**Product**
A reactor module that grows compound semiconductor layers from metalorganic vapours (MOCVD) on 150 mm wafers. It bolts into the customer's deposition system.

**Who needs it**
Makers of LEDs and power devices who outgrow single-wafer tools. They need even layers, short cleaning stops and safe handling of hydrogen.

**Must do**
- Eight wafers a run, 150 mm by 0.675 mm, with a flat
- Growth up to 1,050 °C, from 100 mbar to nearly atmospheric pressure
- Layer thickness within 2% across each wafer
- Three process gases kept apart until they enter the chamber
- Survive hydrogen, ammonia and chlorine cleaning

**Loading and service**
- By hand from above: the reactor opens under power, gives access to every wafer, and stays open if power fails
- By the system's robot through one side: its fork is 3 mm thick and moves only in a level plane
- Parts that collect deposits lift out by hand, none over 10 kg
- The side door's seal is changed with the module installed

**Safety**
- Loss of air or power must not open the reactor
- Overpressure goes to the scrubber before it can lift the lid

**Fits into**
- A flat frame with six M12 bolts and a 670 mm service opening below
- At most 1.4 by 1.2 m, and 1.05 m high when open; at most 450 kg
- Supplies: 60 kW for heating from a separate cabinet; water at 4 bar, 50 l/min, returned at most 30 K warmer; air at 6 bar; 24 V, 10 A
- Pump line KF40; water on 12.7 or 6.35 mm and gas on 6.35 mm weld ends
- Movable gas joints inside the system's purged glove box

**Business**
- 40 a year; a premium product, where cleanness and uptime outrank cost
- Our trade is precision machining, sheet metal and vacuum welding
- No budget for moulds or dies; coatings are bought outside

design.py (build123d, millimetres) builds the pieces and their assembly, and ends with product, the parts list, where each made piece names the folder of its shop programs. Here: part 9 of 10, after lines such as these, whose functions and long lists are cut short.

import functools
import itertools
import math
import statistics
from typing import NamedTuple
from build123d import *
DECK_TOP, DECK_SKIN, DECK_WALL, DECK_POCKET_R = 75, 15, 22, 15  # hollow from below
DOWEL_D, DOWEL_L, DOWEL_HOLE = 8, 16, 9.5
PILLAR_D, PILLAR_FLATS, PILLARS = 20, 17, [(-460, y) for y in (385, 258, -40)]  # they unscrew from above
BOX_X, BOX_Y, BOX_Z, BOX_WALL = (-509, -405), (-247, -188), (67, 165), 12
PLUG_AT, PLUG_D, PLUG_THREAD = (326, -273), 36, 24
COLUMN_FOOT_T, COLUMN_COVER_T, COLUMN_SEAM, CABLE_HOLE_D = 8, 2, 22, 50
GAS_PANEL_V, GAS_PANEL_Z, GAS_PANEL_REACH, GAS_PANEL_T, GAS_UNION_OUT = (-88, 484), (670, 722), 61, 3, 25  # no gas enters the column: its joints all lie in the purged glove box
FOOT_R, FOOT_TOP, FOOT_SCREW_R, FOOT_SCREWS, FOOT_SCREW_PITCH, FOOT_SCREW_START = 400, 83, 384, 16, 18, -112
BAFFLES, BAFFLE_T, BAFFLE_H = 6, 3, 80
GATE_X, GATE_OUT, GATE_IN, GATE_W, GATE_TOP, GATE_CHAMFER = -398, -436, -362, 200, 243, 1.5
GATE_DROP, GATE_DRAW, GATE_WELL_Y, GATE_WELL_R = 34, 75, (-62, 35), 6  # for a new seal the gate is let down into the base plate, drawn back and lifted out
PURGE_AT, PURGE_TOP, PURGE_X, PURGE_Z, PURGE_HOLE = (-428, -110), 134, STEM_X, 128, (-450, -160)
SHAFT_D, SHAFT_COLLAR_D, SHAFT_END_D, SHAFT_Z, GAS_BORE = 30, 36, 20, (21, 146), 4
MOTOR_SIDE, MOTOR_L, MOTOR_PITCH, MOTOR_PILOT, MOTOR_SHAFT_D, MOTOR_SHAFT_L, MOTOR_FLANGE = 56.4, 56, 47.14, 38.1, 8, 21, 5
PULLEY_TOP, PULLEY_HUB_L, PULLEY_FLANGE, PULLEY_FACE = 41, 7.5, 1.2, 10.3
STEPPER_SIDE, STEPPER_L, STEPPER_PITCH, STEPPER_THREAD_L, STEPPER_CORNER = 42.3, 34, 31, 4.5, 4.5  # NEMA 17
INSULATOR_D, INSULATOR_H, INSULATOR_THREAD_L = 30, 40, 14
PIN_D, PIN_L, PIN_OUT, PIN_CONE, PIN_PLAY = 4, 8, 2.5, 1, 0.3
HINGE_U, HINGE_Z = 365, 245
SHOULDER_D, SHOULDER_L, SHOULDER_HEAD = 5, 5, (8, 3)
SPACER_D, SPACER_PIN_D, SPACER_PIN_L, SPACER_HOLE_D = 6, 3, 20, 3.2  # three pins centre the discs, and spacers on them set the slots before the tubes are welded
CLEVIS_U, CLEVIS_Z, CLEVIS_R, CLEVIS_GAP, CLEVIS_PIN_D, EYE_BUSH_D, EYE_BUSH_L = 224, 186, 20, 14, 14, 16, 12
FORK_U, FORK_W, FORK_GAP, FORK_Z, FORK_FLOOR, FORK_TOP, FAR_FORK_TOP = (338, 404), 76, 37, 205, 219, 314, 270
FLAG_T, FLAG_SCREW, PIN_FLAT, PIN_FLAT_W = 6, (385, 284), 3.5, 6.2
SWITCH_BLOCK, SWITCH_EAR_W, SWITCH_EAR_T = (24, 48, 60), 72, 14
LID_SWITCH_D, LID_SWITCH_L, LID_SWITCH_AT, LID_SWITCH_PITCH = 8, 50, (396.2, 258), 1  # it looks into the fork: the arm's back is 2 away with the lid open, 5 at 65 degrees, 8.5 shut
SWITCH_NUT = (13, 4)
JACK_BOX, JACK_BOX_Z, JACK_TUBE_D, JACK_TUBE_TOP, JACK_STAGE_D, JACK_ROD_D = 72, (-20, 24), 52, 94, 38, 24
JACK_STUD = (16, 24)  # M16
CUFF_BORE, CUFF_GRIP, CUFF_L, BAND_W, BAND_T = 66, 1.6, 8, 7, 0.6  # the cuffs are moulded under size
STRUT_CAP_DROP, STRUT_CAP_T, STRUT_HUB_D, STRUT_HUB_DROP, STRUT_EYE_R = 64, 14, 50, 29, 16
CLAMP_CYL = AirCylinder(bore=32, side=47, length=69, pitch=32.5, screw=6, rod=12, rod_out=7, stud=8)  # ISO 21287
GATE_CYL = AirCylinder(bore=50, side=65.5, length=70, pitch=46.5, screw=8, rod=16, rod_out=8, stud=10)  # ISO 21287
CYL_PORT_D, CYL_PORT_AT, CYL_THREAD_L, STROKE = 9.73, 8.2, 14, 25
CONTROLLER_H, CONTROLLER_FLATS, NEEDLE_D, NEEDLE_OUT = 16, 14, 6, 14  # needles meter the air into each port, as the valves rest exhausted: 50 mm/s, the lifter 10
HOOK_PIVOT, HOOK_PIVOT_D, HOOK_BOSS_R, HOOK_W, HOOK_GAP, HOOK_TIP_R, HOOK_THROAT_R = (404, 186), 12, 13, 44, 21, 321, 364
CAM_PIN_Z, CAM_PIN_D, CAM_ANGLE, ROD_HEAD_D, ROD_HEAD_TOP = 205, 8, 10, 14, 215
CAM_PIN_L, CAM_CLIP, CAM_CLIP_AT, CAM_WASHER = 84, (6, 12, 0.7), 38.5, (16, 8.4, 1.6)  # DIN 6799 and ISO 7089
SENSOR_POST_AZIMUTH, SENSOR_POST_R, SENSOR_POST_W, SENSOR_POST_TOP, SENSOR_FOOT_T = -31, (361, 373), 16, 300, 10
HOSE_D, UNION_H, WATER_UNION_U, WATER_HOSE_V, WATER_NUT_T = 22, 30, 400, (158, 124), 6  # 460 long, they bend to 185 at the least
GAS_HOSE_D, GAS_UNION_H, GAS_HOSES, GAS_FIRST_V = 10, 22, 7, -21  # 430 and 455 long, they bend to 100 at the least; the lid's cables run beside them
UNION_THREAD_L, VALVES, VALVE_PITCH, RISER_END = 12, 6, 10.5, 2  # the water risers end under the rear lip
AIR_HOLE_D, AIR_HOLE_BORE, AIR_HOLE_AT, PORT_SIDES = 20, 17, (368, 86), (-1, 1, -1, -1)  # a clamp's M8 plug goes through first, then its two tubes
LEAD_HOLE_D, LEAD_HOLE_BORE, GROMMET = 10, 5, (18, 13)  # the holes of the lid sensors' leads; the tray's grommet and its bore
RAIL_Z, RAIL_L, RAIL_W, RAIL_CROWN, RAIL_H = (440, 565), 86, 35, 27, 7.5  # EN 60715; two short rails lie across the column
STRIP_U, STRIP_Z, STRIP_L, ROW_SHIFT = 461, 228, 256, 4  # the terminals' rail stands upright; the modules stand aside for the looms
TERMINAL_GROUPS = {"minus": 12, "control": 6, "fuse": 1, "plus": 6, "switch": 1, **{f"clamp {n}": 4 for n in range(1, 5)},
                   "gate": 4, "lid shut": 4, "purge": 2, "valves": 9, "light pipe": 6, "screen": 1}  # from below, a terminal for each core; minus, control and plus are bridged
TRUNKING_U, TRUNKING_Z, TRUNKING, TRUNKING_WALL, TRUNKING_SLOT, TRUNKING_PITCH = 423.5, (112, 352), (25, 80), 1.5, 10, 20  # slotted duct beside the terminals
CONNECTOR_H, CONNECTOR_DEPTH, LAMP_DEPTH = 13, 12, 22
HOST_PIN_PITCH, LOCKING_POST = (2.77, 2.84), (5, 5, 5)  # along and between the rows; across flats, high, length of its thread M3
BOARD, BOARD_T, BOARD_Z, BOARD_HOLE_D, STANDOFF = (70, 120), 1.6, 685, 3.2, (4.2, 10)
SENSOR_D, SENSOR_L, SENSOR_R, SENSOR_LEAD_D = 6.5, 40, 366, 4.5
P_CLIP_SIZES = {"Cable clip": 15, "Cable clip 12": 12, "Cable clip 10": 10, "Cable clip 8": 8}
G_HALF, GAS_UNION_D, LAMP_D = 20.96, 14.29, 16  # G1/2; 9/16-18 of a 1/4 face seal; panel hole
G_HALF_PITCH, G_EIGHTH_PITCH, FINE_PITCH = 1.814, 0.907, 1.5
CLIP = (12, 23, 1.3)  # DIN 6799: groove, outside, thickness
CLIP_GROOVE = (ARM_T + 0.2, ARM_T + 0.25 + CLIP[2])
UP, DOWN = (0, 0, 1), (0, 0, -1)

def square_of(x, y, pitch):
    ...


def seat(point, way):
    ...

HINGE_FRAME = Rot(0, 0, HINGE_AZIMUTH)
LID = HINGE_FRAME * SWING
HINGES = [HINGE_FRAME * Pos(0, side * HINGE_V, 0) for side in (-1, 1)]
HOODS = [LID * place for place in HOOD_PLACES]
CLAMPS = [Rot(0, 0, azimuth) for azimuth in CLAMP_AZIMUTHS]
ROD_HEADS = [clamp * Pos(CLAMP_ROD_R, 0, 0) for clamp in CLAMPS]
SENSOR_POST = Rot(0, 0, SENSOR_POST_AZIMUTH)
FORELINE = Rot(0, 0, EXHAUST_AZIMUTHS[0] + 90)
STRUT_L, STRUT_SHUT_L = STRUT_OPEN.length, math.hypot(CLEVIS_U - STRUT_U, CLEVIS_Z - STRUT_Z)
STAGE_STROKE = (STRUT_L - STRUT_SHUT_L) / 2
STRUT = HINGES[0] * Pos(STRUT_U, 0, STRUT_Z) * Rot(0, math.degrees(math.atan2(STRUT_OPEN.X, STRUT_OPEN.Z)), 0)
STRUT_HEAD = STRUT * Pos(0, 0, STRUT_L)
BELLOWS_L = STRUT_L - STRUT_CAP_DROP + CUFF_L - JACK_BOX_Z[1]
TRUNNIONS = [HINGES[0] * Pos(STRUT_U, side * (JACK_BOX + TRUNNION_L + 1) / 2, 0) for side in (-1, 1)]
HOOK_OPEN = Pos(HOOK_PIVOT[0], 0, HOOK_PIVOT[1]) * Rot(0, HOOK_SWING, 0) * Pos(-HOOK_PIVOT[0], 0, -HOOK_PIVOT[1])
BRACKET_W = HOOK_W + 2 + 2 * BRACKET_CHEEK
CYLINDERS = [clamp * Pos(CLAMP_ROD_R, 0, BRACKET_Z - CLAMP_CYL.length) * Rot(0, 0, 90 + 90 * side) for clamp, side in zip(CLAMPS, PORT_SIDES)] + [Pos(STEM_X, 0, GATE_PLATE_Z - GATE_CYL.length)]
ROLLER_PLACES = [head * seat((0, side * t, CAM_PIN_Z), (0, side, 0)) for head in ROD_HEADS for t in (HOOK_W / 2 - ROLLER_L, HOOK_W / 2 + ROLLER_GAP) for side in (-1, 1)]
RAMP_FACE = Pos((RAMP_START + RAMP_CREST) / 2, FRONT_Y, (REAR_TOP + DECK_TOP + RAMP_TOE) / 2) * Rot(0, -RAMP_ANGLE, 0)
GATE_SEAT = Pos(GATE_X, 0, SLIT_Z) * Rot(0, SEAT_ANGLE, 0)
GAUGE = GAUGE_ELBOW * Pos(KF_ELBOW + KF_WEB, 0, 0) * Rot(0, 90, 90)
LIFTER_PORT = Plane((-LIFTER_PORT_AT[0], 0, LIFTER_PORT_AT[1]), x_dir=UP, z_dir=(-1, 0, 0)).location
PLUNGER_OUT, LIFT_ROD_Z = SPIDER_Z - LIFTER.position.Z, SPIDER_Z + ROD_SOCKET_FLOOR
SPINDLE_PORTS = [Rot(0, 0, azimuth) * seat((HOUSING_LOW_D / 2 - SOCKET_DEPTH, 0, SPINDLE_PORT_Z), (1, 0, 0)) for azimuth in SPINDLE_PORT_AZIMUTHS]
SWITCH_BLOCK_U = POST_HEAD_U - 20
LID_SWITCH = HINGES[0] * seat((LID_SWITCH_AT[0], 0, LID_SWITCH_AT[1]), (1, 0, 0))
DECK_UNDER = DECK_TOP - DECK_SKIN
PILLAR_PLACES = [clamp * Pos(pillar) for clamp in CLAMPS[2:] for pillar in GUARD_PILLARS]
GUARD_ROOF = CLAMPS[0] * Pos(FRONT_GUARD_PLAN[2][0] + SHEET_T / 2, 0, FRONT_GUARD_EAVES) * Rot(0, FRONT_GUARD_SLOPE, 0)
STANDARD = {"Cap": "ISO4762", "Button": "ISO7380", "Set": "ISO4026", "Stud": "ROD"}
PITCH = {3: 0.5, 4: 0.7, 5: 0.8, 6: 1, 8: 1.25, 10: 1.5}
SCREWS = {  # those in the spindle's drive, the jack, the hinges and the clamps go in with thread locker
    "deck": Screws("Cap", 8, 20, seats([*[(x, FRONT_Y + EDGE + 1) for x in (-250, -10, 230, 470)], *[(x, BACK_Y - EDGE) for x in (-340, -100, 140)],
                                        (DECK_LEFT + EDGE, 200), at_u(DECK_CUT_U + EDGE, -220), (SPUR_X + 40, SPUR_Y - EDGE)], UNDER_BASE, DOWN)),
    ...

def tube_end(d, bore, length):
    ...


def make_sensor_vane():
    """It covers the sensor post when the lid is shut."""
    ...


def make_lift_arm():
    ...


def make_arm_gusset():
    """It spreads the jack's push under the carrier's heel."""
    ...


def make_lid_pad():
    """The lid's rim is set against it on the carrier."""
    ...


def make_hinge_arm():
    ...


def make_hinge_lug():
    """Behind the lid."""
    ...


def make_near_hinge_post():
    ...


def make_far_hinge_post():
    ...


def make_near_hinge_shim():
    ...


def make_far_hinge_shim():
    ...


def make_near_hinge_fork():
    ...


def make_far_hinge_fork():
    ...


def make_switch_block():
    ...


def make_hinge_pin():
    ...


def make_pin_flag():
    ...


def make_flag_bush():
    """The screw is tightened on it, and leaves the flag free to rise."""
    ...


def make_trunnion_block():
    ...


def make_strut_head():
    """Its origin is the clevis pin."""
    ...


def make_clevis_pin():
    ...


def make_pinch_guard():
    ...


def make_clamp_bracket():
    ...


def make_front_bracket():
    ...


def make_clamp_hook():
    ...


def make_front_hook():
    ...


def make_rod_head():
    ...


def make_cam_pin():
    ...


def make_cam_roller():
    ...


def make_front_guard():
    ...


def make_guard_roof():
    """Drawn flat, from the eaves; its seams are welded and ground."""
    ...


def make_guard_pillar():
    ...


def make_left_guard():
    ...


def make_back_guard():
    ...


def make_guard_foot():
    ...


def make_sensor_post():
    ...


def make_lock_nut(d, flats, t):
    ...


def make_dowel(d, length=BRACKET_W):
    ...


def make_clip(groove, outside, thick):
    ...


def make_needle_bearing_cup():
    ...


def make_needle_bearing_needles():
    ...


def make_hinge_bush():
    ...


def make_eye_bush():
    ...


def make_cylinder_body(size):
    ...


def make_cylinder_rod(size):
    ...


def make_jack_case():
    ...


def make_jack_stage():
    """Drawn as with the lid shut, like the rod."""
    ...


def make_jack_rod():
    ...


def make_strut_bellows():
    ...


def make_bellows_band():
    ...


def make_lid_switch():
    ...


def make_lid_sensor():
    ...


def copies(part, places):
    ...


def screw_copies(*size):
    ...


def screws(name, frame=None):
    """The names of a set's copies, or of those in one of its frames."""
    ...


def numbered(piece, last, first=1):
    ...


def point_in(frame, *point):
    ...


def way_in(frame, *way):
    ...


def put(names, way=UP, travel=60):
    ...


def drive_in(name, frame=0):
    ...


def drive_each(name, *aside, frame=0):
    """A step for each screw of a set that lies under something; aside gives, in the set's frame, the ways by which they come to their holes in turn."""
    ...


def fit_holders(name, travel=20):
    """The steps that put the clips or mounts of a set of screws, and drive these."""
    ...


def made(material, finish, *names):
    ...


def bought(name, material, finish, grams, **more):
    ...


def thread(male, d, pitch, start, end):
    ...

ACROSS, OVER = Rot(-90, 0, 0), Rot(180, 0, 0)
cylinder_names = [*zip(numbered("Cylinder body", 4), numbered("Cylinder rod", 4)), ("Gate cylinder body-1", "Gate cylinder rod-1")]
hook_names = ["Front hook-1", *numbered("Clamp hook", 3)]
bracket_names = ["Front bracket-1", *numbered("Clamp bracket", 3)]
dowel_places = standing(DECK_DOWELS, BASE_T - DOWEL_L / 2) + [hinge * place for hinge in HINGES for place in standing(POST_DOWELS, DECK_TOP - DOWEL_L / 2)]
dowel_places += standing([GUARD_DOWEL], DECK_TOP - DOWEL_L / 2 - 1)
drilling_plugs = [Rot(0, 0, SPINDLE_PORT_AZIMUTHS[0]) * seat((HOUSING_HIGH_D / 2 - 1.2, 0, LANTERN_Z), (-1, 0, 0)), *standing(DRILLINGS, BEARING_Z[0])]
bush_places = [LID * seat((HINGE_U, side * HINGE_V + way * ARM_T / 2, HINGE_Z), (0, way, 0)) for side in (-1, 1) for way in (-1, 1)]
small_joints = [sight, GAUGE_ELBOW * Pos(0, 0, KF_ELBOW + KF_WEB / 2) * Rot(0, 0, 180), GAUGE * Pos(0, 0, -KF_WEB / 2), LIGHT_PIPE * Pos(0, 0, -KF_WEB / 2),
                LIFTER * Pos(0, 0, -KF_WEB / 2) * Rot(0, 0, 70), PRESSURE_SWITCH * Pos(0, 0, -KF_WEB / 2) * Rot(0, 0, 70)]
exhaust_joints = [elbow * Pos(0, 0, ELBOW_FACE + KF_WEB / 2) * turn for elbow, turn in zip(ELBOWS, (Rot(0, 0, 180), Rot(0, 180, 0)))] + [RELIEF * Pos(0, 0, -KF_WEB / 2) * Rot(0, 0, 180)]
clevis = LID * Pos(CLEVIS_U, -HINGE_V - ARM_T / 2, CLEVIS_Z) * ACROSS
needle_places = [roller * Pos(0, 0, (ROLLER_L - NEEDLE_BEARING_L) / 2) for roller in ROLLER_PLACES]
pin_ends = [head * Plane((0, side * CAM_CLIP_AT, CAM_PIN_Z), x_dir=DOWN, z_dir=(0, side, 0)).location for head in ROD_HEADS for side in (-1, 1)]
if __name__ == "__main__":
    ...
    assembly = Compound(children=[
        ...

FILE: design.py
        HOODS[2] * make_sensor_vane(),  # Sensor vane-1
        LID * make_lift_arm(),  # Lift arm-1
        LID * make_arm_gusset(),  # Arm gusset-1
        LID * make_lid_pad(),  # Lid pad-1
        LID * make_hinge_arm(),  # Hinge arm-1
        LID * make_hinge_lug(),  # Hinge lug-1
        *copies(make_hinge_bush(), bush_places),  # Hinge bush
        clevis * make_clevis_pin(),  # Clevis pin-1
        clevis * Pos(0, 0, CLIP_GROOVE[0]) * make_clip(*CLIP),  # Clip-1

        HINGES[0] * make_near_hinge_post(),  # Near hinge post-1
        HINGES[1] * make_far_hinge_post(),  # Far hinge post-1
        HINGES[0] * make_near_hinge_shim(),  # Near hinge shim-1
        HINGES[1] * make_far_hinge_shim(),  # Far hinge shim-1
        HINGES[0] * make_near_hinge_fork(),  # Near hinge fork-1
        HINGES[1] * make_far_hinge_fork(),  # Far hinge fork-1
        *copies(make_hinge_pin(), [hinge * Pos(HINGE_U, -FORK_W / 2 - FLAG_T, HINGE_Z) * ACROSS for hinge in HINGES]),  # Hinge pin
        HINGES[0] * make_pin_flag(),  # Pin flag-1
        HINGES[0] * seat((FLAG_SCREW[0], -FORK_W / 2, FLAG_SCREW[1]), (0, -1, 0)) * make_flag_bush(),  # Flag bush-1
        HINGES[0] * make_switch_block(),  # Switch block-1
        LID_SWITCH * make_lid_switch(),  # Lid switch-1
        LID_SWITCH * Pos(0, 0, SWITCH_BLOCK_U + SWITCH_BLOCK[0] / 2 - LID_SWITCH_AT[0]) * make_lock_nut(LID_SWITCH_D, *SWITCH_NUT),  # Switch nut-1
        *copies(make_trunnion_block(), TRUNNIONS),  # Trunnion block
        STRUT * make_jack_case(),  # Jack case-1
        STRUT * Pos(0, 0, STAGE_STROKE) * make_jack_stage(),  # Jack stage-1
        STRUT * Pos(0, 0, 2 * STAGE_STROKE) * make_jack_rod(),  # Jack rod-1
        STRUT * Pos(0, 0, JACK_BOX_Z[1]) * make_strut_bellows(),  # Strut bellows-1
        *copies(make_bellows_band(), [STRUT * Pos(0, 0, JACK_BOX_Z[1] + z) for z in (CUFF_L / 2, BELLOWS_L - CUFF_L / 2)]),  # Bellows band
        STRUT_HEAD * make_strut_head(),  # Strut head-1
        STRUT_HEAD * Pos(0, -EYE_BUSH_L / 2, 0) * ACROSS * make_eye_bush(),  # Eye bush-1
        STRUT_HEAD * make_pinch_guard(),  # Pinch guard-1

        CLAMPS[0] * make_front_bracket(),  # Front bracket-1
        *copies(make_clamp_bracket(), CLAMPS[1:]),  # Clamp bracket
        CLAMPS[0] * HOOK_OPEN * make_front_hook(),  # Front hook-1
        *copies(make_clamp_hook(), [clamp * HOOK_OPEN for clamp in CLAMPS[1:]]),  # Clamp hook
        *copies(make_rod_head(), ROD_HEADS),  # Rod head
        *copies(make_dowel(HOOK_PIVOT_D), [clamp * Pos(HOOK_PIVOT[0], -BRACKET_W / 2, HOOK_PIVOT[1]) * ACROSS for clamp in CLAMPS]),  # Hook pivot
        *copies(make_cam_pin(), [head * Pos(0, 0, CAM_PIN_Z) * ACROSS for head in ROD_HEADS]),  # Cam pin
        *copies(make_cam_roller(), ROLLER_PLACES),  # Cam roller
        *copies(make_needle_bearing_cup(), needle_places),  # Needle cup
        *copies(make_needle_bearing_needles(), needle_places),  # Needle cage
        *copies(tube_end(*CAM_WASHER), [end * OVER for end in pin_ends]),  # Washer M8
        *copies(make_clip(*CAM_CLIP), pin_ends),  # Cam clip
        *copies(make_cylinder_body(CLAMP_CYL), CYLINDERS[:4]),  # Cylinder body
        *copies(make_cylinder_rod(CLAMP_CYL), CYLINDERS[:4]),  # Cylinder rod
        CYLINDERS[4] * make_cylinder_body(GATE_CYL),  # Gate cylinder body-1
        CYLINDERS[4] * Pos(0, 0, STROKE) * make_cylinder_rod(GATE_CYL),  # Gate cylinder rod-1
        CLAMPS[0] * make_front_guard(),  # Front guard-1
        GUARD_ROOF * make_guard_roof(),  # Guard roof-1
        CLAMPS[0] * make_guard_foot(),  # Guard foot-1
        CLAMPS[2] * make_back_guard(),  # Back guard-1
        CLAMPS[3] * make_left_guard(),  # Left guard-1
        *copies(make_guard_pillar(), PILLAR_PLACES),  # Guard pillar
        SENSOR_POST * make_sensor_post(),  # Sensor post-1
        SENSOR_POST * Pos(SENSOR_R, 0, SENSOR_POST_TOP - SENSOR_L - 4) * make_lid_sensor(),  # Lid sensor-1

        *screw_copies("Button", 3, 4),  # Button screw M3x4
        *screw_copies("Button", 3, 5),  # Button screw M3x5
        *screw_copies("Button", 3, 6),  # Button screw M3x6
        *screw_copies("Button", 3, 12),  # Button screw M3x12
        *screw_copies("Button", 4, 6),  # Button screw M4x6
        *screw_copies("Button", 4, 10),  # Button screw M4x10
        *screw_copies("Button", 5, 8),  # Button screw M5x8
        *screw_copies("Button", 5, 10),  # Button screw M5x10
        *screw_copies("Button", 5, 12),  # Button screw M5x12
        *screw_copies("Button", 5, 16),  # Button screw M5x16
        *screw_copies("Button", 5, 20),  # Button screw M5x20
        *screw_copies("Button", 6, 12),  # Button screw M6x12
        *screw_copies("Button", 6, 16),  # Button screw M6x16
        *screw_copies("Button", 8, 12),  # Button screw M8x12
        *screw_copies("Button", 8, 16),  # Button screw M8x16
        *screw_copies("Cap", 3, 10),  # Cap screw M3x10
        *screw_copies("Cap", 4, 16),  # Cap screw M4x16
        *screw_copies("Cap", 4, 30),  # Cap screw M4x30
        *screw_copies("Cap", 5, 20),  # Cap screw M5x20
        *screw_copies("Cap", 5, 25),  # Cap screw M5x25
        *screw_copies("Cap", 6, 12),  # Cap screw M6x12
        *screw_copies("Cap", 6, 20),  # Cap screw M6x20
        *screw_copies("Cap", 6, 25),  # Cap screw M6x25
        *screw_copies("Cap", 6, 50),  # Cap screw M6x50
        *screw_copies("Cap", 6, 65),  # Cap screw M6x65
        *screw_copies("Cap", 6, 70),  # Cap screw M6x70
        *screw_copies("Cap", 8, 16),  # Cap screw M8x16
        *screw_copies("Cap", 8, 20),  # Cap screw M8x20
        *screw_copies("Cap", 8, 25),  # Cap screw M8x25
        *screw_copies("Cap", 8, 30),  # Cap screw M8x30
        *screw_copies("Cap", 8, 35),  # Cap screw M8x35
        *screw_copies("Cap", 8, 65),  # Cap screw M8x65
        *screw_copies("Cap", 8, 110),  # Cap screw M8x110
        *screw_copies("Set", 4, 4),  # Set screw M4x4
        *screw_copies("Set", 4, 6),  # Set screw M4x6
        *screw_copies("Set", 4, 16),  # Set screw M4x16
        *screw_copies("Set", 5, 6),  # Set screw M5x6
        *screw_copies("Set", 5, 20),  # Set screw M5x20
        *screw_copies("Set", 6, 16),  # Set screw M6x16
        *screw_copies("Vented", 4, 8),  # Vented screw M4x8
        *screw_copies("Vented", 4, 10),  # Vented screw M4x10
        *screw_copies("Shoulder", 4, 10),  # Shoulder screw M4x10
        *screw_copies("Stud", 8, 20),  # Stud screw M8x20
        *screw_copies("Alumina button", 4, 6),  # Alumina button screw M4x6
        *screw_copies("Moly cap", 4, 16),  # Moly cap screw M4x16
        *screw_copies("Moly set", 5, 10),  # Moly set screw M5x10
    ])

    U_PLUS, V_PLUS, V_MINUS = way_in(HINGE_FRAME, 1, 0, 0), way_in(HINGE_FRAME, 0, 1, 0), way_in(HINGE_FRAME, 0, -1, 0)
    LID_BACK, LID_FACE, ALONG_STRUT = way_in(LID, *UP), way_in(LID, *DOWN), way_in(STRUT, *UP)
    CYLINDER = "compact air cylinder {0.bore} x 25, inside thread M{0.stud}, with two reed switches in its slots, wired to an M8 socket"
    LINEAR_FEEDTHROUGH = "bellows-sealed linear feedthrough on KF16 with air cylinder 16 x 30, spring return, port G1/8, inside thread M4, two reed switches on an M8 socket"
    STEPPER = "two-phase hybrid stepper motor, flange 56, D shaft 8, 1.2 N m, 24 V 2.8 A, with a two-channel multiturn encoder and two M12 sockets"
    JACK = "two-stage telescopic lead screw jack 5 kN, stroke 175, self-locking worm gear motor 24 V 150 W, 8 mm/s, end switches, M12 power socket"
    THROTTLE_STEPPER = "two-phase hybrid stepper motor, flange 42, D shaft 5, 0.26 N m, 24 V 1.3 A, M8 socket"
    MANOMETER = "capacitance gauge KF16, 1333 mbar, 24 V, D-sub 9"
    NEEDLE_BEARING = "drawn cup needle bearing HK0810, 8 x 12 x 10"
    KF_RING = "centring ring for KF16 flanges with its O-ring 18 x 5"
    EXHAUST_RING = "centring ring for KF40 flanges with its O-ring 42 x 5"
    BULKHEAD = "face seal bulkhead union 1/4 with a weld socket for 6.35 tube"
    TERMINAL = "push-in feed-through terminal for a 35 mm rail, 3.5 wide, with a bridge shaft, 1.5 mm2 17.5 A"
    BLACK_RUBBER = "#161616 rubber"
    GRAPHITE, LIGHT_GRAPHITE = "#4b4b4d ceramic", "#8a8b8c ceramic"

    pieces = {
        **made("aluminium 6061-T6", "aluminium", "Base plate", "Deck", "Side wall", "Back wall", "Corner post", "Side ledge", "Back ledge", "Rear wall", "Ramp",
               "Column head", "Gate bonnet", "Gate plate", "Motor plate", "Throttle yoke"),
        **made("aluminium 6061-T6", "black anodised", "Valve box", "Air manifold", "Near hinge post", "Far hinge post", "Near hinge fork", "Far hinge fork", "Sensor post", "Carrier", "Switch block"),
        **made("aluminium 5052-H32", "black anodised", "Column cover", "Drive cover", "Gas panel", "Board cover"),
        **made("aluminium 5052-H32", "aluminium", "RF cover", "RF cover end"),
        **made("PC", "clear", "Board window"),
        **made("FR4", "green plastic", "Interlock board"),
        **made("stainless steel 304", "stainless", "Rear lip", "Tray", "Tray pillar", "Docking post", "Valve box cover", "Box leg", "Column", "Column side", "Column foot", "Bearing spacer",
               "Rear panel", "Rear coping", "Front hood", "Hood seat", "Far hood", "Sensor vane",
               "Side rim", "Front rim", "Dock leg", "Hinge arm", "Hinge lug", "Near hinge shim", "Far hinge shim", "Hinge pin", "Pin flag", "Flag bush", "Strut head", "Pinch guard",
               "Rod head", "Front guard", "Guard roof", "Guard foot", "Guard pillar", "Lid pad", "Arm gusset", "Back guard", "Left guard", "Throttle hanger",
               "Water bracket", "Gas bracket", "Bracket leg", "Tie bar", "Tie comb"),
        **made("stainless steel 316L", "polished stainless", "Foot flange", "Inner wall", "Jacket", "Top ring", "Floor", "Baffle", "Exhaust stub", "Port stub", "Water stub", "Standpipe",
               "Gate housing", "Gate blade", "Gate stem", "Spindle housing", "Lantern ring", "Lid", "Water cover", "Ceiling ring", "Injector body", "Upper nozzle", "Lower nozzle",
               "Injector tip", "Tip cover", "Tip stem", "Water head", "Water jet", "Gas stub", "Tip baffle", "Injector cover", "Slot spacer", "Ring plug", "Lift spider", "Rod socket",
               "Floor cover", "Stem bellows", "Stem flange", "Drilling plug", "Water riser", "Pipe bellows", "Pipe collar",
               "Water sleeve", "Weld flange", "Exhaust elbow", "Exhaust pipe", "Throttle body", "Throttle shaft", "Throttle flap"),
        **made("stainless steel 17-4PH", "stainless", "Spindle shaft", "Clevis pin", "Lift arm", "Front bracket", "Clamp bracket"),  # bought aged, H1150
        **made("alloy steel 42CrMo4", "blackened steel", "Front hook", "Clamp hook"),
        **made("stainless steel 440C", "ground steel", "Cam pin", "Cam roller"),
        **made("bronze CuSn12", "bronze", "Trunnion block"),
        **made("copper OFHC", "copper", "Coil", "Outer coil", "Coil sleeve", "Bus bar"),
        **made("nickel alloy 625", "steel", "Spindle hub"),
        **made("molybdenum", "steel", "Support plate", "Feed orifice", "Satellite pivot"),  # they meet only the purge and the satellites' gas
        **made("graphite", "#38383a ceramic", "Liner strap"),
        **made("graphite", GRAPHITE, "Collector", "Exhaust shoe", "Wall liner", "Susceptor", "Channel plug", "Satellite", "Star cover", "Rim cover"),
        **made("graphite", LIGHT_GRAPHITE, "Ceiling"),
        **made("quartz glass", "#e4e4e4 ceramic", "Coil cover", "Centre disc"),  # opaque quartz
        **made("ceramic Al2O3", "white ceramic", "Coil rest", "Centre pin", "Lift rod", "Ceiling pad"),
        **made("PEEK", "#b8a888 plastic", "Blade pad"),
        **made("PTFE", "white plastic", "Post cap", "Throttle bush"),
        **made("rubber EPDM", BLACK_RUBBER, "Wall seal", "Ramp seal"),
        **{each.piece: {"bought": f"{STANDARD[each.head]} M{each.d}x{each.length}", "material": "stainless steel 304", "finish": "stainless"}
           for each in SCREWS.values() if each.head in STANDARD},
        **{f"Vented screw M4x{length}": bought(f"vented socket cap screw M4 x {length} for vacuum", "stainless steel 316", "stainless", grams, threads=[thread(True, 4, PITCH[4], (0, 0, 0), (0, 0, -length))])
           for length, grams in ((8, 1.6), (10, 1.8))},
        "Alumina button screw M4x6": bought("alumina socket button screw M4 x 6", "ceramic Al2O3", "#c8c8c8 ceramic", 0.5, threads=[thread(True, 4, PITCH[4], (0, 0, 0), (0, 0, -6))]),
        **{f"Moly {head} screw M{d}x{length}": bought(f"molybdenum socket {head} screw M{d} x {length}", "molybdenum", "steel", grams, threads=[thread(True, d, PITCH[d], (0, 0, 0), (0, 0, -length))])
           for head, d, length, grams in (("cap", 4, 16, 3.2), ("set", 5, 10, 1.6))},
        "Nut M5": {"bought": "ISO4032 M5", "material": "stainless steel 304", "finish": "stainless"},
        "Washer M5": {"bought": "ISO7089 M5", "material": "stainless steel 304", "finish": "stainless"},
        "Washer M8": {"bought": "ISO7089 M8", "material": "stainless steel 304", "finish": "stainless"},
        **{f"Cut-out {part}": bought("bimetal disc thermostat, 90 C, opens when hot, 10 A", *rest) for part, *rest in [
            ("body", "phenolic", "black plastic", 2.4), ("cap", "aluminium", "aluminium", 0.8), ("bracket", "zinc steel", "zinc steel", 1.5), ("tabs", "tinned brass", "tin", 1.4)]},
        "Shoulder screw M4x10": bought("vented socket shoulder screw for vacuum, shoulder 5 x 5, thread M4 x 5", "stainless steel 316", "stainless", 2.2,
                                       threads=[thread(True, 4, PITCH[4], (0, 0, -SHOULDER_L), (0, 0, -SCREWS["ceiling ring"].length))]),
        "Disc spring": bought("disc spring DIN 2093 A10, 10 x 5.2 x 0.5, 0.75 high", "nickel alloy 718", "steel", 0.23),
        "Relief valve": bought("spring relief valve, KF40 both ends, vacuum tight, opens at 0.1 bar, 1000 l/min at 0.15 bar", "stainless steel 316L", "stainless", 450),
        "Pressure switch": bought("vacuum-proof diaphragm pressure switch on KF16, contacts at -10, +10 and +50 mbar against the room, 24 V 1 A, M12 socket", "stainless steel 316L", "stainless", 140),
        "Speed controller": bought("dual speed controller G1/8, meter-in and meter-out needles with lock nuts", "brass", "nickel", 22,
                                   threads=[thread(True, CYL_PORT_D, G_EIGHTH_PITCH, (0, 0, 0), (0, 0, -6)), thread(False, CYL_PORT_D, G_EIGHTH_PITCH, (0, 0, CONTROLLER_H), (0, 0, CONTROLLER_H - 7))]),
        "Water nut": bought("lock nut G1/2", "stainless steel 316", "stainless", 14, threads=[thread(False, G_HALF, G_HALF_PITCH, (0, 0, 0), (0, 0, WATER_NUT_T))]),
        "Switch nut": bought("thin nut M8 x 1", "brass", "nickel", 3, threads=[thread(False, LID_SWITCH_D, LID_SWITCH_PITCH, (0, 0, 0), (0, 0, SWITCH_NUT[1]))]),
        "Cartridge seal": bought("ORING 51.5x2", "rubber FKM", "black rubber", 1),
        "Wafer": bought("silicon wafer 150 x 0.675", "crystal silicon", "chrome", 27, prop=True),
        "Inner lid seal": bought("ORING 609x7", "rubber FKM", "#93d6d8 rubber", 138),  # both of 60 Shore A, like the gate's
        "Outer lid seal": bought("ORING 631x7", "rubber FKM", "#93d6d8 rubber", 143),
        "Rim gasket": bought("FKM sponge cord ring 648 x 5", "rubber FKM foam", BLACK_RUBBER, 24),
        "Purge seal": bought("ORING 5x1.5", "rubber FKM", "black rubber", 0.1),
        "Flange seal": bought("ORING 107x3", "rubber FKM", "black rubber", 4.4),
        "Stem seal": bought("ORING 41x2", "rubber FKM", "black rubber", 0.8),
        "Centring ring": bought(KF_RING, "stainless steel 304", "stainless", 2.5),
        "Centring seal": bought(KF_RING, "rubber FKM", "black rubber", 2.6),
        **{name: bought("hinged clamp ring for KF16 flanges, with wing nut", "aluminium", "aluminium", grams) for name, grams in (("KF clamp back", 22), ("KF clamp front", 35))},
        "Exhaust ring": bought(EXHAUST_RING, "stainless steel 304", "stainless", 20),
        "Exhaust seal": bought(EXHAUST_RING, "rubber FKM", "black rubber", 5.4),
        **{name: bought("hinged clamp ring for KF40 flanges, with wing nut", "aluminium", "aluminium", grams) for name, grams in (("Exhaust clamp back", 42), ("Exhaust clamp front", 55))},
        "Throttle seal": bought("ORING 9.3x1.5", "rubber FKM", "black rubber", 0.1),
        "Throttle motor case": bought(THROTTLE_STEPPER, "laminated steel", "black paint", 214,
                                      threads=[thread(False, 3, PITCH[3], (x, y, 0), (x, y, -STEPPER_THREAD_L)) for x, y in square_of(0, 0, STEPPER_PITCH)]),
        "Throttle motor shaft": bought(THROTTLE_STEPPER, "stainless steel 303", "ground steel", 6),
        "Gauge elbow": bought("vacuum elbow 90 degrees, KF16, 40 from axis to face", "stainless steel 304", "stainless", 80),
        "Gauge port": bought(MANOMETER, "stainless steel 304", "stainless", 37),
        "Gauge head": bought(MANOMETER, "aluminium and plastics", "grey paint", 300),
        "Light pipe": bought("light pipe pyrometer 400 to 1400 C, 24 V 1 W, sapphire rod on KF16, with a limit contact, 4 to 20 mA, M12 socket", "stainless steel 316L", "stainless", 160),
        "Insulator": bought("steatite standoff insulator 30 x 40 with M8 inserts", "ceramic steatite", "white ceramic", 85,
                            threads=[thread(False, 8, PITCH[8], (0, 0, end), (0, 0, abs(end - INSULATOR_THREAD_L))) for end in (0, INSULATOR_H)]),
        "Pyrometer": bought("pyrometer head 400 to 1400 C, 24 V 1 W, with a quartz window on KF16, 4 to 20 mA, M12 socket", "stainless steel 316L", "stainless", 190),
        "Eye bush": bought("PTFE-lined steel bush 14 x 16 x 12", "steel with PTFE", "steel", 4),
        "Post ring": bought("ORING 17.5x3", "rubber FKM", "black rubber", 0.9),
        "Gate seal": bought("FKM O-ring 123 x 3, laid in an oblong groove", "rubber FKM", "black rubber", 5),
        "Bonnet seal": bought("FKM O-ring 144 x 3, laid in an oblong groove", "rubber FKM", "black rubber", 5.8),
        "Fluid seal": bought("magnetic fluid shaft seal cartridge 30 x 55 x 17, with two O-ring grooves outside", "stainless steel 420", "stainless", 190),
        "Bearing inner": {"bought": "BEARING 6006"},
        "Bearing outer": {"bought": "BEARING 6006"},
        "Hinge bush": bought("flanged sintered bush 20 x 26 x 15, flange 32 x 3", "sintered bronze", "bronze", 27),
        "Hook pivot": {"bought": f"ISO2338 {HOOK_PIVOT_D}x{BRACKET_W}"},
        "Needle cup": bought(NEEDLE_BEARING, "case-hardened sheet steel", "bright steel", 1.65),
        "Needle cage": bought(NEEDLE_BEARING, "bearing steel 100Cr6 needles in a steel cage", "bright steel", 1.35),
        "Cam clip": {"bought": f"DIN6799 {CAM_CLIP[0]}"},
        "Clip": {"bought": "DIN6799 12"},
        "Motor case": bought(STEPPER, "laminated steel", "black paint", 685),
        "Motor shaft": bought(STEPPER, "stainless steel 303", "ground steel", 15),
        "Spindle pulley": bought("timing pulley HTD 3M, 72 teeth, 9 mm belt, bore 20", "aluminium 6061", "aluminium", 130,
                                 threads=[thread(False, 4, 0.7, (SHAFT_END_D / 2, 0, PULLEY_HUB_L / 2), (SHAFT_END_D, 0, PULLEY_HUB_L / 2))]),
        "Motor pulley": bought("timing pulley HTD 3M, 24 teeth, 9 mm belt, bore 8", "aluminium 6061", "aluminium", 14,
                               threads=[thread(False, 4, 0.7, (MOTOR_SHAFT_D / 2, 0, PULLEY_HUB_L / 2), (MOTOR_SHAFT_D, 0, PULLEY_HUB_L / 2))]),
        "Belt": bought("timing belt round-tooth 3 mm, 9 wide, endless, 450 long, 150 teeth", "rubber", "black rubber", 9, flexible=True),
        **{name: bought(CYLINDER.format(size), "aluminium", "aluminium", grams,
                        threads=[thread(False, size.screw, PITCH[size.screw], (x, y, size.length), (x, y, size.length - CYL_THREAD_L)) for x, y in square_of(0, 0, size.pitch)]
                        + [thread(False, CYL_PORT_D, G_EIGHTH_PITCH, (0, -size.side / 2, z), (0, 7.5 - size.side / 2, z)) for z in (CYL_PORT_AT, size.length - CYL_PORT_AT)])
           for name, size, grams in (("Cylinder body", CLAMP_CYL, 294), ("Gate cylinder body", GATE_CYL, 560))},
        **{name: bought(CYLINDER.format(size), "stainless steel", "stainless", grams,
                        threads=[thread(False, size.stud, PITCH[size.stud], (0, 0, size.length + size.rod_out), (0, 0, size.length + size.rod_out - CYL_THREAD_L))])
           for name, size, grams in (("Cylinder rod", CLAMP_CYL, 51.5), ("Gate cylinder rod", GATE_CYL, 95))},
        "Lifter case": bought(LINEAR_FEEDTHROUGH, "stainless steel 316L", "stainless", 240,
                              threads=[thread(False, CYL_PORT_D, G_EIGHTH_PITCH, point_in(LIFTER_PORT, 0, 0, 0), point_in(LIFTER_PORT, 0, 0, -7.5))]),
        "Lifter plunger": bought(LINEAR_FEEDTHROUGH, "stainless steel 316L", "stainless", 48,
                                 threads=[thread(False, 4, PITCH[4], (0, 0, -PLUNGER_OUT), (0, 0, SCREWS["spider"].length - PLUNGER_OUT))]),
        "Cover switch": bought("roller plunger switch 30 x 16 x 10, positive opening, 24 V 1 A, 150 C", "PPS", "black plastic", 9),
        **{name: bought(f"{kind} G1/8, push-in for 6 mm tube and 4 mm pilot tube", "brass", "nickel", grams, threads=[thread(True, CYL_PORT_D, G_EIGHTH_PITCH, (0, 0, 0), (0, 0, -6))])
           for name, kind, grams in (("Check valve", "pilot-operated check valve with a lockable meter-in needle,", 26), ("Air tee", "run tee", 15))},
        "Jack case": bought(JACK, "aluminium and steel", "black paint", 2400),
        "Jack stage": bought(JACK, "steel", "steel", 560),
        "Jack rod": bought(JACK, "steel", "steel", 430,
                           threads=[thread(True, JACK_STUD[0], 2, (0, 0, STRUT_SHUT_L - STRUT_CAP_DROP), (0, 0, STRUT_SHUT_L - STRUT_CAP_DROP + JACK_STUD[1]))]),
        "Strut bellows": bought("rubber bellows 66 x 82 with cuffs, 18 folds, 70 to 260 long", "rubber CR", BLACK_RUBBER, 150),
        "Feedthrough": bought("RF feedthrough for 10 mm water-cooled tube, alumina insulated, 1000 A 1 kV", "stainless steel 316L", "stainless", 130),

        "Lid switch": bought("inductive proximity sensor M8 x 1 x 50, flush, 3 mm on all metals, PNP 24 V, M8 socket", "stainless steel 303", "stainless", 12,
                             threads=[thread(True, LID_SWITCH_D, LID_SWITCH_PITCH, (0, 0, 0), (0, 0, LID_SWITCH_L))]),
        "Valve terminal": bought("valve terminal, five 5/3 and one 3/2 solenoid valves 24 V 1 W, exhausted at rest, push-in ports, four coil groups on a 9-core lead", "aluminium", "grey plastic", 370,
                                 threads=[thread(False, 5, 0.8, point_in(place, 0, 0, -BOX_WALL), point_in(place, 0, 0, -21.6)) for place in SCREWS["valve terminal"].seats]),
        "Purge valve": bought("solenoid valve 2/2, flange mounted, G1/8, 24 V 2 W, M8 socket", "stainless steel 316", "#45433f plastic", 110,
                              threads=[thread(False, CYL_PORT_D, G_EIGHTH_PITCH, (*PURGE_AT, PURGE_TOP), (*PURGE_AT, PURGE_TOP - 8))]),
        **{name: bought("push-in fitting G1/8 for 6 mm tube", "brass", finish, 11, threads=[thread(True, CYL_PORT_D, G_EIGHTH_PITCH, (0, 0, 0), (0, 0, -6))])
           for name, finish in (("Air fitting", "nickel"), ("Purge fitting", "brass"))},
        "Nitrogen inlet": bought("male connector G1/8 with a weld end for 6.35 tube", "stainless steel 316L", "stainless", 15, threads=[thread(True, CYL_PORT_D, G_EIGHTH_PITCH, (0, 0, 0), (0, 0, -6))]),
        "Elbow fitting": bought("push-in elbow G1/8 for 6 mm tube", "brass", "nickel", 24, threads=[thread(True, CYL_PORT_D, G_EIGHTH_PITCH, (0, 0, 0), (0, 0, -6))]),
        "Water union": bought("hose union G1/2 with a weld socket for 12.7 tube", "stainless steel 316", "stainless", 120, threads=[thread(True, G_HALF, G_HALF_PITCH, (0, 0, 0), (0, 0, -DECK_SKIN))]),
        "Gas union": bought(BULKHEAD, "stainless steel 316L", "stainless", 50, threads=[thread(True, GAS_UNION_D, 1.411, (0, 0, 0), (0, 0, -UNION_THREAD_L))]),
        "Lid union": bought("face seal bulkhead union 1/4 with its nut on the hose's side and a weld socket for 6.35 tube", "stainless steel 316L", "stainless", 45,
                            threads=[thread(True, GAS_UNION_D, 1.411, (0, 0, -GAS_PANEL_T), (0, 0, GAS_UNION_H))]),
        "Union nut": bought("bulkhead nut 9/16-18", "stainless steel 316", "stainless", 6,
                            threads=[thread(False, GAS_UNION_D, 1.411, (0, 0, -GAS_PANEL_T), (0, 0, -GAS_PANEL_T - 5))]),
        "Deck plug": bought("screw plug M24 x 1.5 with hexagon socket", "stainless steel 304", "stainless", 60, threads=[thread(True, PLUG_THREAD, FINE_PITCH, (0, 0, 0), (0, 0, -11))]),
        "Rocker switch": bought("rocker switch 31 x 25 for thick panels, 2-pole, 24 V 16 A", "PA6", "black plastic", 14),
        "Pilot lamp": bought("pilot lamp M16 x 1.5, amber, 24 V 0.5 W", "PC", "#b9772a plastic", 9, threads=[thread(True, LAMP_D, FINE_PITCH, (0, 0, 0), (0, 0, -12))]),
        **{name: bought(f"round panel connector M12, {insert}, solder cups, rear thread M16 x 1.5", "brass", "nickel", 22, threads=[thread(True, LAMP_D, FINE_PITCH, (0, 0, 0), (0, 0, -CONNECTOR_DEPTH))])
           for name, insert in (("Connector", "L-coded, 5 pins, 63 V 16 A"), ("Cut-out socket", "B-coded, 4 sockets, 4 A"),
                                ("Pyrometer socket", "A-coded, 4 sockets, 4 A"), ("Analogue socket", "A-coded, 12 pins, 1.5 A"))},
        "Host socket": bought("D-sub panel socket, 37 poles, solder cups, 5 A", "PBT-GF30 V0", "tin", 18),
        "Locking post": bought("D-sub locking post, M3 x 5 outside, 4-40 inside", "stainless steel 303", "stainless", 1, threads=[thread(True, 3, PITCH[3], (0, 0, 0), (0, 0, -LOCKING_POST[2]))]),
        "Panel nut": bought("thin nut M16 x 1.5, 19 across flats", "brass", "nickel", 3, threads=[thread(False, LAMP_D, FINE_PITCH, (0, 0, 0), (0, 0, -3))]),
        "Lid sensor": bought("miniature diffuse light sensor 6.5 x 40, 20 mm, PNP 24 V, make and break outputs", "stainless steel 303", "stainless", 8),
        "Home sensor": bought("flat inductive sensor 28 x 16 x 7, 2 mm, PNP 24 V", "PBT-GF30", "black plastic", 7),
        "Bellows band": bought("stepless ear clamp 70 x 7", "stainless steel 304", "stainless", 8),
        "Dowel": {"bought": f"ISO2338 {DOWEL_D}x{DOWEL_L}"},
        "Index pin": {"bought": f"ISO2338 {PIN_D}x{PIN_L}", "material": "stainless steel 316", "finish": "stainless"},
        "Spacer pin": {"bought": f"ISO2338 {SPACER_PIN_D}x{SPACER_PIN_L}", "material": "stainless steel 316", "finish": "stainless"},
        "Standoff": {"bought": f"STANDOFF M3x{STANDOFF[1]}"},
        "Earth tag": bought("crimp ring terminal M5, bare, 2.5 mm2", "copper", "tin", 1.2),
        "Angled earth tag": bought("crimp ring terminal M5, bare, 2.5 mm2, angled 45 degrees", "copper", "tin", 1.2),
        **{name: bought(f"P-clip {d} mm, 10 wide, M5, with a silicone cushion", "stainless steel 304", "stainless", 3 + d / 5) for name, d in P_CLIP_SIZES.items()},
        "Tie mount": bought("screw-on cable tie mount M4, with an ETFE tie for 170 C", "stainless steel 316", "stainless", 3.5),
        "Wiring duct": bought(f"slotted wiring duct 25 x 80, halogen-free, {TRUNKING_Z[1] - TRUNKING_Z[0]} long", "PC-ABS V0", "light grey plastic", 55),
        "Wiring duct cover": bought(f"snap-on cover for a wiring duct 25 wide, {TRUNKING_Z[1] - TRUNKING_Z[0]} long", "PC-ABS V0", "light grey plastic", 13),
        "Grommet": bought("rubber grommet for an 18 mm hole, bore 13, 3 mm panel", "rubber EPDM", "black rubber", 1.4),
        "Edge grommet": bought("edge grommet strip, cut to 167 mm", "TPE", "black rubber", 3),
        "Duct grommet": bought("edge grommet strip for a 22 mm wall, cut to 191 mm", "TPE", "black rubber", 9),
        **{name: bought(f"sleeve grommet with a collar for a {hole} mm hole, {top - DECK_UNDER} long", "TPE", "black rubber", grams) for name, hole, top, grams in (
            ("Lead grommet", LEAD_HOLE_D, DECK_TOP, 1.2), ("Sensor grommet", LEAD_HOLE_D, FOOT_TOP, 1.7), ("Clamp grommet", AIR_HOLE_D, FOOT_TOP, 2.6),
            ("Column grommet", CABLE_HOLE_D, DECK_TOP + COLUMN_FOOT_T, 12))},
        **{name: bought(f"top-hat rail 35 x 7.5, {length} long", "steel", "zinc steel", grams) for name, length, grams in (("Rail", RAIL_L, 31), ("Terminal rail", STRIP_L, 92))},
        "Terminal": bought(TERMINAL, "PA6-GF30 V0", "light grey plastic", 2.5),
        "Terminal bar": bought(TERMINAL, "tinned brass", "tin", 2),
        **{name: bought(f"plug-in bridge for {TERMINAL_GROUPS[group]} rail terminals, pitch 3.5, 17.5 A", "copper", finish, grams)
           for name, group, finish, grams in (("Terminal bridge", "plus", "red plastic", 4), ("Minus bridge", "minus", "blue plastic", 8))},
        "Fuse terminal": bought("push-in fuse terminal for a 35 mm rail, with a fuse 5 x 20, 2 A slow", "PA6 V0", "black plastic", 12),
        "Earth terminal": bought("push-in earth terminal that grips a 35 mm rail, 3.5 wide, 1.5 mm2", "PA6 V0", "#9ab52a plastic", 6),
        "End stop": bought("snap-on end stop for a 35 mm rail", "PA6", "light grey plastic", 6),
        "Breaker": bought("rail circuit breaker 1-pole C10, 60 V DC, 12.5 wide", "PA6 V0", "light grey plastic", 65),
        "Jack drive": bought("rail reversing drive for a DC motor, 24 V 10 A, with current limit and safe stop input", "PA6 V0", "grey plastic", 90),
        "Stepper drive": bought("rail stepper drive 24 V 3 A, with safe stop input", "PA6 V0", "grey plastic", 90),
        "Pressure controller": bought("rail pressure controller 24 V 1.5 A, gauge input, output for a throttle valve", "PA6 V0", "grey plastic", 90),
        "Safety controller": bought("rail safety controller 24 V, two channels, 32 inputs, encoder input, four self-tested outputs 2 A, monitored reset", "PA6 V0", "yellow plastic", 230),
        "Safety outputs": bought("rail extension of the safety controller 24 V, four self-tested outputs 2 A", "PA6 V0", "yellow plastic", 120),
    }

    def kf_clamp(name, n, joint, *further, aside=40):
        return [{"put": [f"{name} clamp {half}-{n}"], "path": [way_in(joint, 0, aside * side, 0), *further]} for half, side in (("back", 1), ("front", -1))]

    def fittings(n):
        return [put(names, way_in(CYLINDERS[n - 1], 0, -1, 0), 30) for names in ([f"Check valve-{n}", f"Speed controller-{n}"], f"Air tee-{n}")]

    vessel = [
        put("Inner wall-1"), put("Floor-1", DOWN), put("Foot flange-1", DOWN), put(["Water stub-1", "Standpipe-1"], travel=50),
        put(numbered("Exhaust stub", 3) + ["Port stub-1", *numbered("Port stub", 5, 3), "Gas stub-6", "Floor cover-1"] + numbered("Feedthrough", 2), DOWN), put(numbered("Water stub", 5, 4), DOWN),
        put(numbered("Baffle", BAFFLES), travel=130), put("Jacket-1", travel=170), put("Top ring-1"), put("Ring plug-1", (0, 1, 0), 30), put("Gate housing-1", (-1, 0, 0), 80),
        *[put(name, way_in(clamp, 1, 0, 0)) for name, clamp in zip(bracket_names, CLAMPS)],
    ]
    gate = [
        {"group": "stem", "steps": [put("Gate stem-1"), put("Stem bellows-1", DOWN), put("Stem flange-1", DOWN)]},
        {"group": "blade", "steps": [put("Gate blade-1"), put(numbered("Blade pad", 2), (-1, 0, 0))]},
        {"group": "gate", "steps": [
            put(list(cylinder_names[4])), put("Gate plate-1"), drive_in("gate cylinder"), put("@stem"), put("Stem seal-1", travel=100), put("Gate bonnet-1", travel=100), drive_in("gate plate"),
            put("Bonnet seal-1"), put("@blade"), drive_in("gate blade"), put("Gate seal-1", way_in(GATE_SEAT, *UP), 10), *fittings(5)]},
        {"put": ["@gate"], "path": [[0, 0, -GATE_DROP], [-GATE_DRAW, 0, 0], [0, 0, GATE_TOP]]},  # it comes out the same way, with walls and docking posts in place
        *[{"put": [name], "path": [[0, 0, -25], [0, 20 * (-1) ** n, 0], [-GATE_DRAW, 0, 0], [0, 0, GATE_TOP]]} for n, name in enumerate(screws("bonnet"), 1)], drive_in("gate earth"),
    ]
    clamps = [step for k, clamp in enumerate(CLAMPS) for step in (
        {"put": [f"Cylinder body-{k + 1}", f"Cylinder rod-{k + 1}"], "path": [[0, 0, -7.5], way_in(clamp, 110, 0, 0)]}, drive_in("cylinders", k), put(f"Rod head-{k + 1}"), drive_in("cam pins", k),
        *[{"group": f"roller {4 * k + n}", "steps": [put(f"Cam roller-{4 * k + n}"), put([f"Needle {part}-{4 * k + n}" for part in ("cup", "cage")], way_in(clamp, 0, 1, 0))]} for n in range(1, 5)],
        {"group": f"hook {k + 1}", "steps": [put(hook_names[k]), *[put(f"@roller {4 * k + n}", way_in(clamp, 0, (-1) ** n, 0)) for n in (1, 2)]]},
        put(f"@hook {k + 1}", way_in(clamp * HOOK_OPEN, *UP), 90), put([f"Hook pivot-{k + 1}", f"Cam pin-{k + 1}"], way_in(clamp, 0, 1, 0), CAM_PIN_L),
        *[put(name, way_in(clamp, 0, (-1) ** n, 0), 25) for n in (1, 2) for name in (f"@roller {4 * k + 2 + n}", f"Washer M8-{2 * k + n}")],
        put(numbered("Cam clip", 2 * k + 2, 2 * k + 1), travel=15), drive_in("hook pivots", k))]
    spindle = [
        {"group": "shaft", "steps": [
            put("Spindle shaft-1"), put(["Bearing inner-2", "Bearing outer-2"], travel=90), put("Bearing spacer-1", DOWN, 90), put(["Bearing inner-1", "Bearing outer-1"], DOWN)]},
        *[{"group": f"cartridge {n}", "steps": [put(f"Fluid seal-{n}"), put(f"Cartridge seal-{2 * n - 1}", DOWN), put(f"Cartridge seal-{2 * n}")]} for n in (1, 2)],
        {"group": "spindle", "steps": [
            put("Spindle housing-1"), *[put(f"Drilling plug-{n}", way_in(plug, *DOWN)) for n, plug in enumerate(drilling_plugs, 1)], put("Water sleeve-1"),
            *[put(f"Gas stub-{n}", way_in(port, *UP)) for n, port in zip((7, 9, 10), SPINDLE_PORTS)],
            put("@cartridge 2", DOWN, 115), put("Lantern ring-1", DOWN, 100), put("@cartridge 1", DOWN, 100), put("@shaft", DOWN, 140),
            put("Motor plate-1", DOWN), drive_in("motor plate"), put("Home sensor-1", DOWN), drive_in("home sensor"), put(["Motor case-1", "Motor shaft-1"]), drive_in("motor"),
            put(numbered("Washer M5", 4), DOWN), put(numbered("Nut M5", 4), DOWN),
            put(["Spindle pulley-1", "Motor pulley-1"], DOWN), drive_in("spindle pulley"), drive_in("motor pulley"), put("Flange seal-1", travel=80),
            {"put": ["Belt-1"], "in_place": "wound"}]},  # slipped over the pulleys with the motor slid in
        put("@spindle", DOWN, 150), drive_in("spindle"), put("Spindle hub-1"), put(screws("hub")),
        put("Support plate-1"), drive_in("levelling"), drive_in("support"),
    ]
    exhaust = [
        *[{"group": f"branch {k + 1}", "steps": [put(f"Exhaust elbow-{k + 1}"), put(f"Weld flange-{k + 1}"),
                                                 *[put(f"{name}-{k + 1}", way_in(FORELINE, 1, 0, 0)) for name in ("Pipe bellows", "Pipe collar", "Exhaust pipe")]]} for k in (0, 1)],
        {"group": "throttle shaft", "steps": [put("Throttle shaft-1"), put(numbered("Throttle seal", 2), DOWN)]},
        {"group": "throttle motor", "steps": [put("Throttle yoke-1"), put(["Throttle motor case-1", "Throttle motor shaft-1"]), drive_in("throttle motor")]},
        {"group": "exhaust line", "steps": [
            put("Throttle body-1"), put("Weld flange-3", way_in(FORELINE, -1, 0, 0)), put("@branch 1", way_in(FORELINE, 0, -1, 0)), put("@branch 2", way_in(FORELINE, 0, 1, 0)),
            put("Throttle bush-1"), put("@throttle shaft"), put("Throttle flap-1", way_in(FORELINE, -1, 0, 0)), put(screws("flap"), way_in(FORELINE, -1, 0, 0)),
            put("@throttle motor"), drive_in("yoke"), put(screws("flap shaft"), way_in(FORELINE, -1, 0, 0)),
            put(numbered("Exhaust ring", 2) + numbered("Exhaust seal", 2) + ["Throttle hanger-1"])]},
        put("@exhaust line", DOWN, 120), *[step for k, joint in enumerate(exhaust_joints[:2]) for step in kf_clamp("Exhaust", k + 1, joint, aside=32)], drive_in("hanger"),
        put(["Exhaust ring-3", "Exhaust seal-3"], DOWN, 120), put("Relief valve-1", DOWN, 120), *kf_clamp("Exhaust", 3, exhaust_joints[2], aside=32),
        put(["Centring ring-6", "Centring seal-6"], DOWN, 120), put("Pressure switch-1", DOWN, 120), *kf_clamp("KF", 6, small_joints[5], [0, 0, -150], aside=24),
    ]
    gauges = [
        {"group": "gauge", "steps": [put("Gauge elbow-1"), put(["Centring ring-3", "Centring seal-3"], way_in(GAUGE, *UP)), put(["Gauge port-1", "Gauge head-1"], way_in(GAUGE, *UP)),
                                     *kf_clamp("KF", 3, small_joints[2])]},
        *[step for n, unit in ((2, "@gauge"), (4, "Light pipe-1"), (5, ["Lifter case-1", "Lifter plunger-1"])) for step in (
            put([f"Centring ring-{n}", f"Centring seal-{n}"], DOWN, 150), put(unit, DOWN, 150), *kf_clamp("KF", n, small_joints[n - 1], [0, 0, -150]))],
        put("Speed controller-6", (-1, 0, 0), 20), put("Air fitting-2", (-1, 0, 0), 20),
    ]
    floor_clips = [*fit_holders("floor clips", 150), put("Earth tag-4", DOWN, 150), put(screws("floor bond"), DOWN, 150)]
    bus_bars = [
        put(screws("insulators"), DOWN, 130), put(numbered("Insulator", 2), DOWN, 130), put(numbered("Bus bar", 2), DOWN, 130),
        *[drive_in(name, k) for k in (0, 1) for name in ("bus bars", "bus clamps")],
        put("Cover switch-1", DOWN, 130), drive_in("cover switch"),
        {"group": "RF cover", "steps": [put("RF cover-1"), put(numbered("RF cover end", 2), travel=120)]}, put("@RF cover", DOWN, 130), put(screws("RF cover"), DOWN, 130),
    ]
    deck = [
        put("Deck-1"), put("Ramp-1"), drive_in("ramp"), put(numbered("Ramp seal", 2), way_in(RAMP_FACE, *UP)), drive_in("ramp seals", 0), drive_in("ramp seals", 1),
        put("Rear wall-1"), drive_in("rear wall"), drive_in("rear earth"), put("Elbow fitting-1", way_in(HINGE_FRAME, -1, 0, 0), 20),
        put("Rear panel-1"), drive_in("rear panel"), put("Rear coping-1"), drive_in("coping"),
        put("Rocker switch-1", (0, -1, 0)), drive_in("deck earth"), drive_in("deck top"),
        *[{"group": f"riser {n}", "steps": [put(f"Water union-{n}"), put(f"Water riser-{n}", DOWN)]} for n in (1, 2)], put("@riser 1", travel=80), put("@riser 2", travel=80),
        put(["Deck plug-1", "Lead grommet-1", "Air fitting-1", "Nitrogen inlet-1"] + numbered("Dowel", len(dowel_places), 3)), put("Duct grommet-1", (-1, 0, 0)),
        put(numbered("Elbow fitting", 3, 2) + numbered("Dowel", 2), DOWN), *fit_holders("cable clips", 60), *fit_holders("deck ties", 60),
    ]
    lift = [
        {"group": "jack", "steps": [put(["Jack case-1", "Jack stage-1", "Jack rod-1"]), put("Trunnion block-1", V_MINUS), put("Trunnion block-2", V_PLUS, 150)]},
        put("@jack"), drive_in("trunnions", 0), drive_in("trunnions", 1),
        {"group": "bellows", "steps": [put("Strut bellows-1"), put("Bellows band-1", way_in(STRUT, *DOWN), 20), put("Bellows band-2", ALONG_STRUT, 20)]}, put("@bellows", ALONG_STRUT, 290),
    ]
    hinges = [
        {"group": "strut head", "steps": [put("Strut head-1"), put("Pinch guard-1", ALONG_STRUT), put("Eye bush-1", V_MINUS)]}, put("@strut head", ALONG_STRUT),
        drive_in("strut head"),
        *[step for k, side in enumerate(("Near", "Far")) for step in (
            put(f"{side} hinge post-1"), *drive_each("hinge posts", (0, -40, 0), (0, 40, 0), frame=k), put(f"{side} hinge shim-1"), put(f"{side} hinge fork-1"), drive_in("forks", k))],
        put("Switch block-1"), drive_in("lid switch"), put("Lid switch-1", U_PLUS), put("Switch nut-1", U_PLUS), *fit_holders("hinge post ties"),
    ]
    walls = [
        put("Air manifold-1"), drive_in("air manifold"), put("Air fitting-3", (1, 0, 0), 20), put("Air fitting-4", (0, 1, 0), 20),
        put(numbered("Dock leg", 2), (-1, 0, 0)), put(numbered("Docking post", 2), travel=150), drive_in("docking posts"), put(numbered("Post ring", 2)), put(numbered("Post cap", 2)),
        put("Back wall-1"), drive_in("back wall"), put("Corner post-1"), drive_in("corner post"), put("Side wall-1"), drive_in("side wall"), put("Wall seal-1"),
        {"group": "valve box", "steps": [put("Valve box-1"), put("Edge grommet-1", (0, 1, 0)), put("Valve terminal-1", (0, -1, 0)), drive_in("valve terminal"), put("Valve box cover-1", (0, -1, 0)), drive_in("box cover")]},
        put(numbered("Box leg", 2)), put("@valve box", (0, -1, 0)), drive_in("valve box"),
        *[drive_in(name) for name in ("base edge", "base earth", "wall earth", "post earth")],
    ]
    tray = [  # all that comes off for the gate, and all from above
        put(numbered("Tray pillar", len(PILLARS)), travel=GATE_TOP), put("Tray-1", travel=GATE_TOP), drive_in("tray"), put("Grommet-1"),
        put("Purge seal-1", (0, -1, 0), 10), {"put": ["Purge valve-1"], "path": [[0, -2, 0], [-60, 0, 0], [0, 0, GATE_TOP]]}, drive_in("purge valve"), put("Purge fitting-1"),
        put("Side ledge-1"), put("Back ledge-1", (0, -1, 0), 5), drive_in("side ledge"), drive_in("back ledge"),
    ]
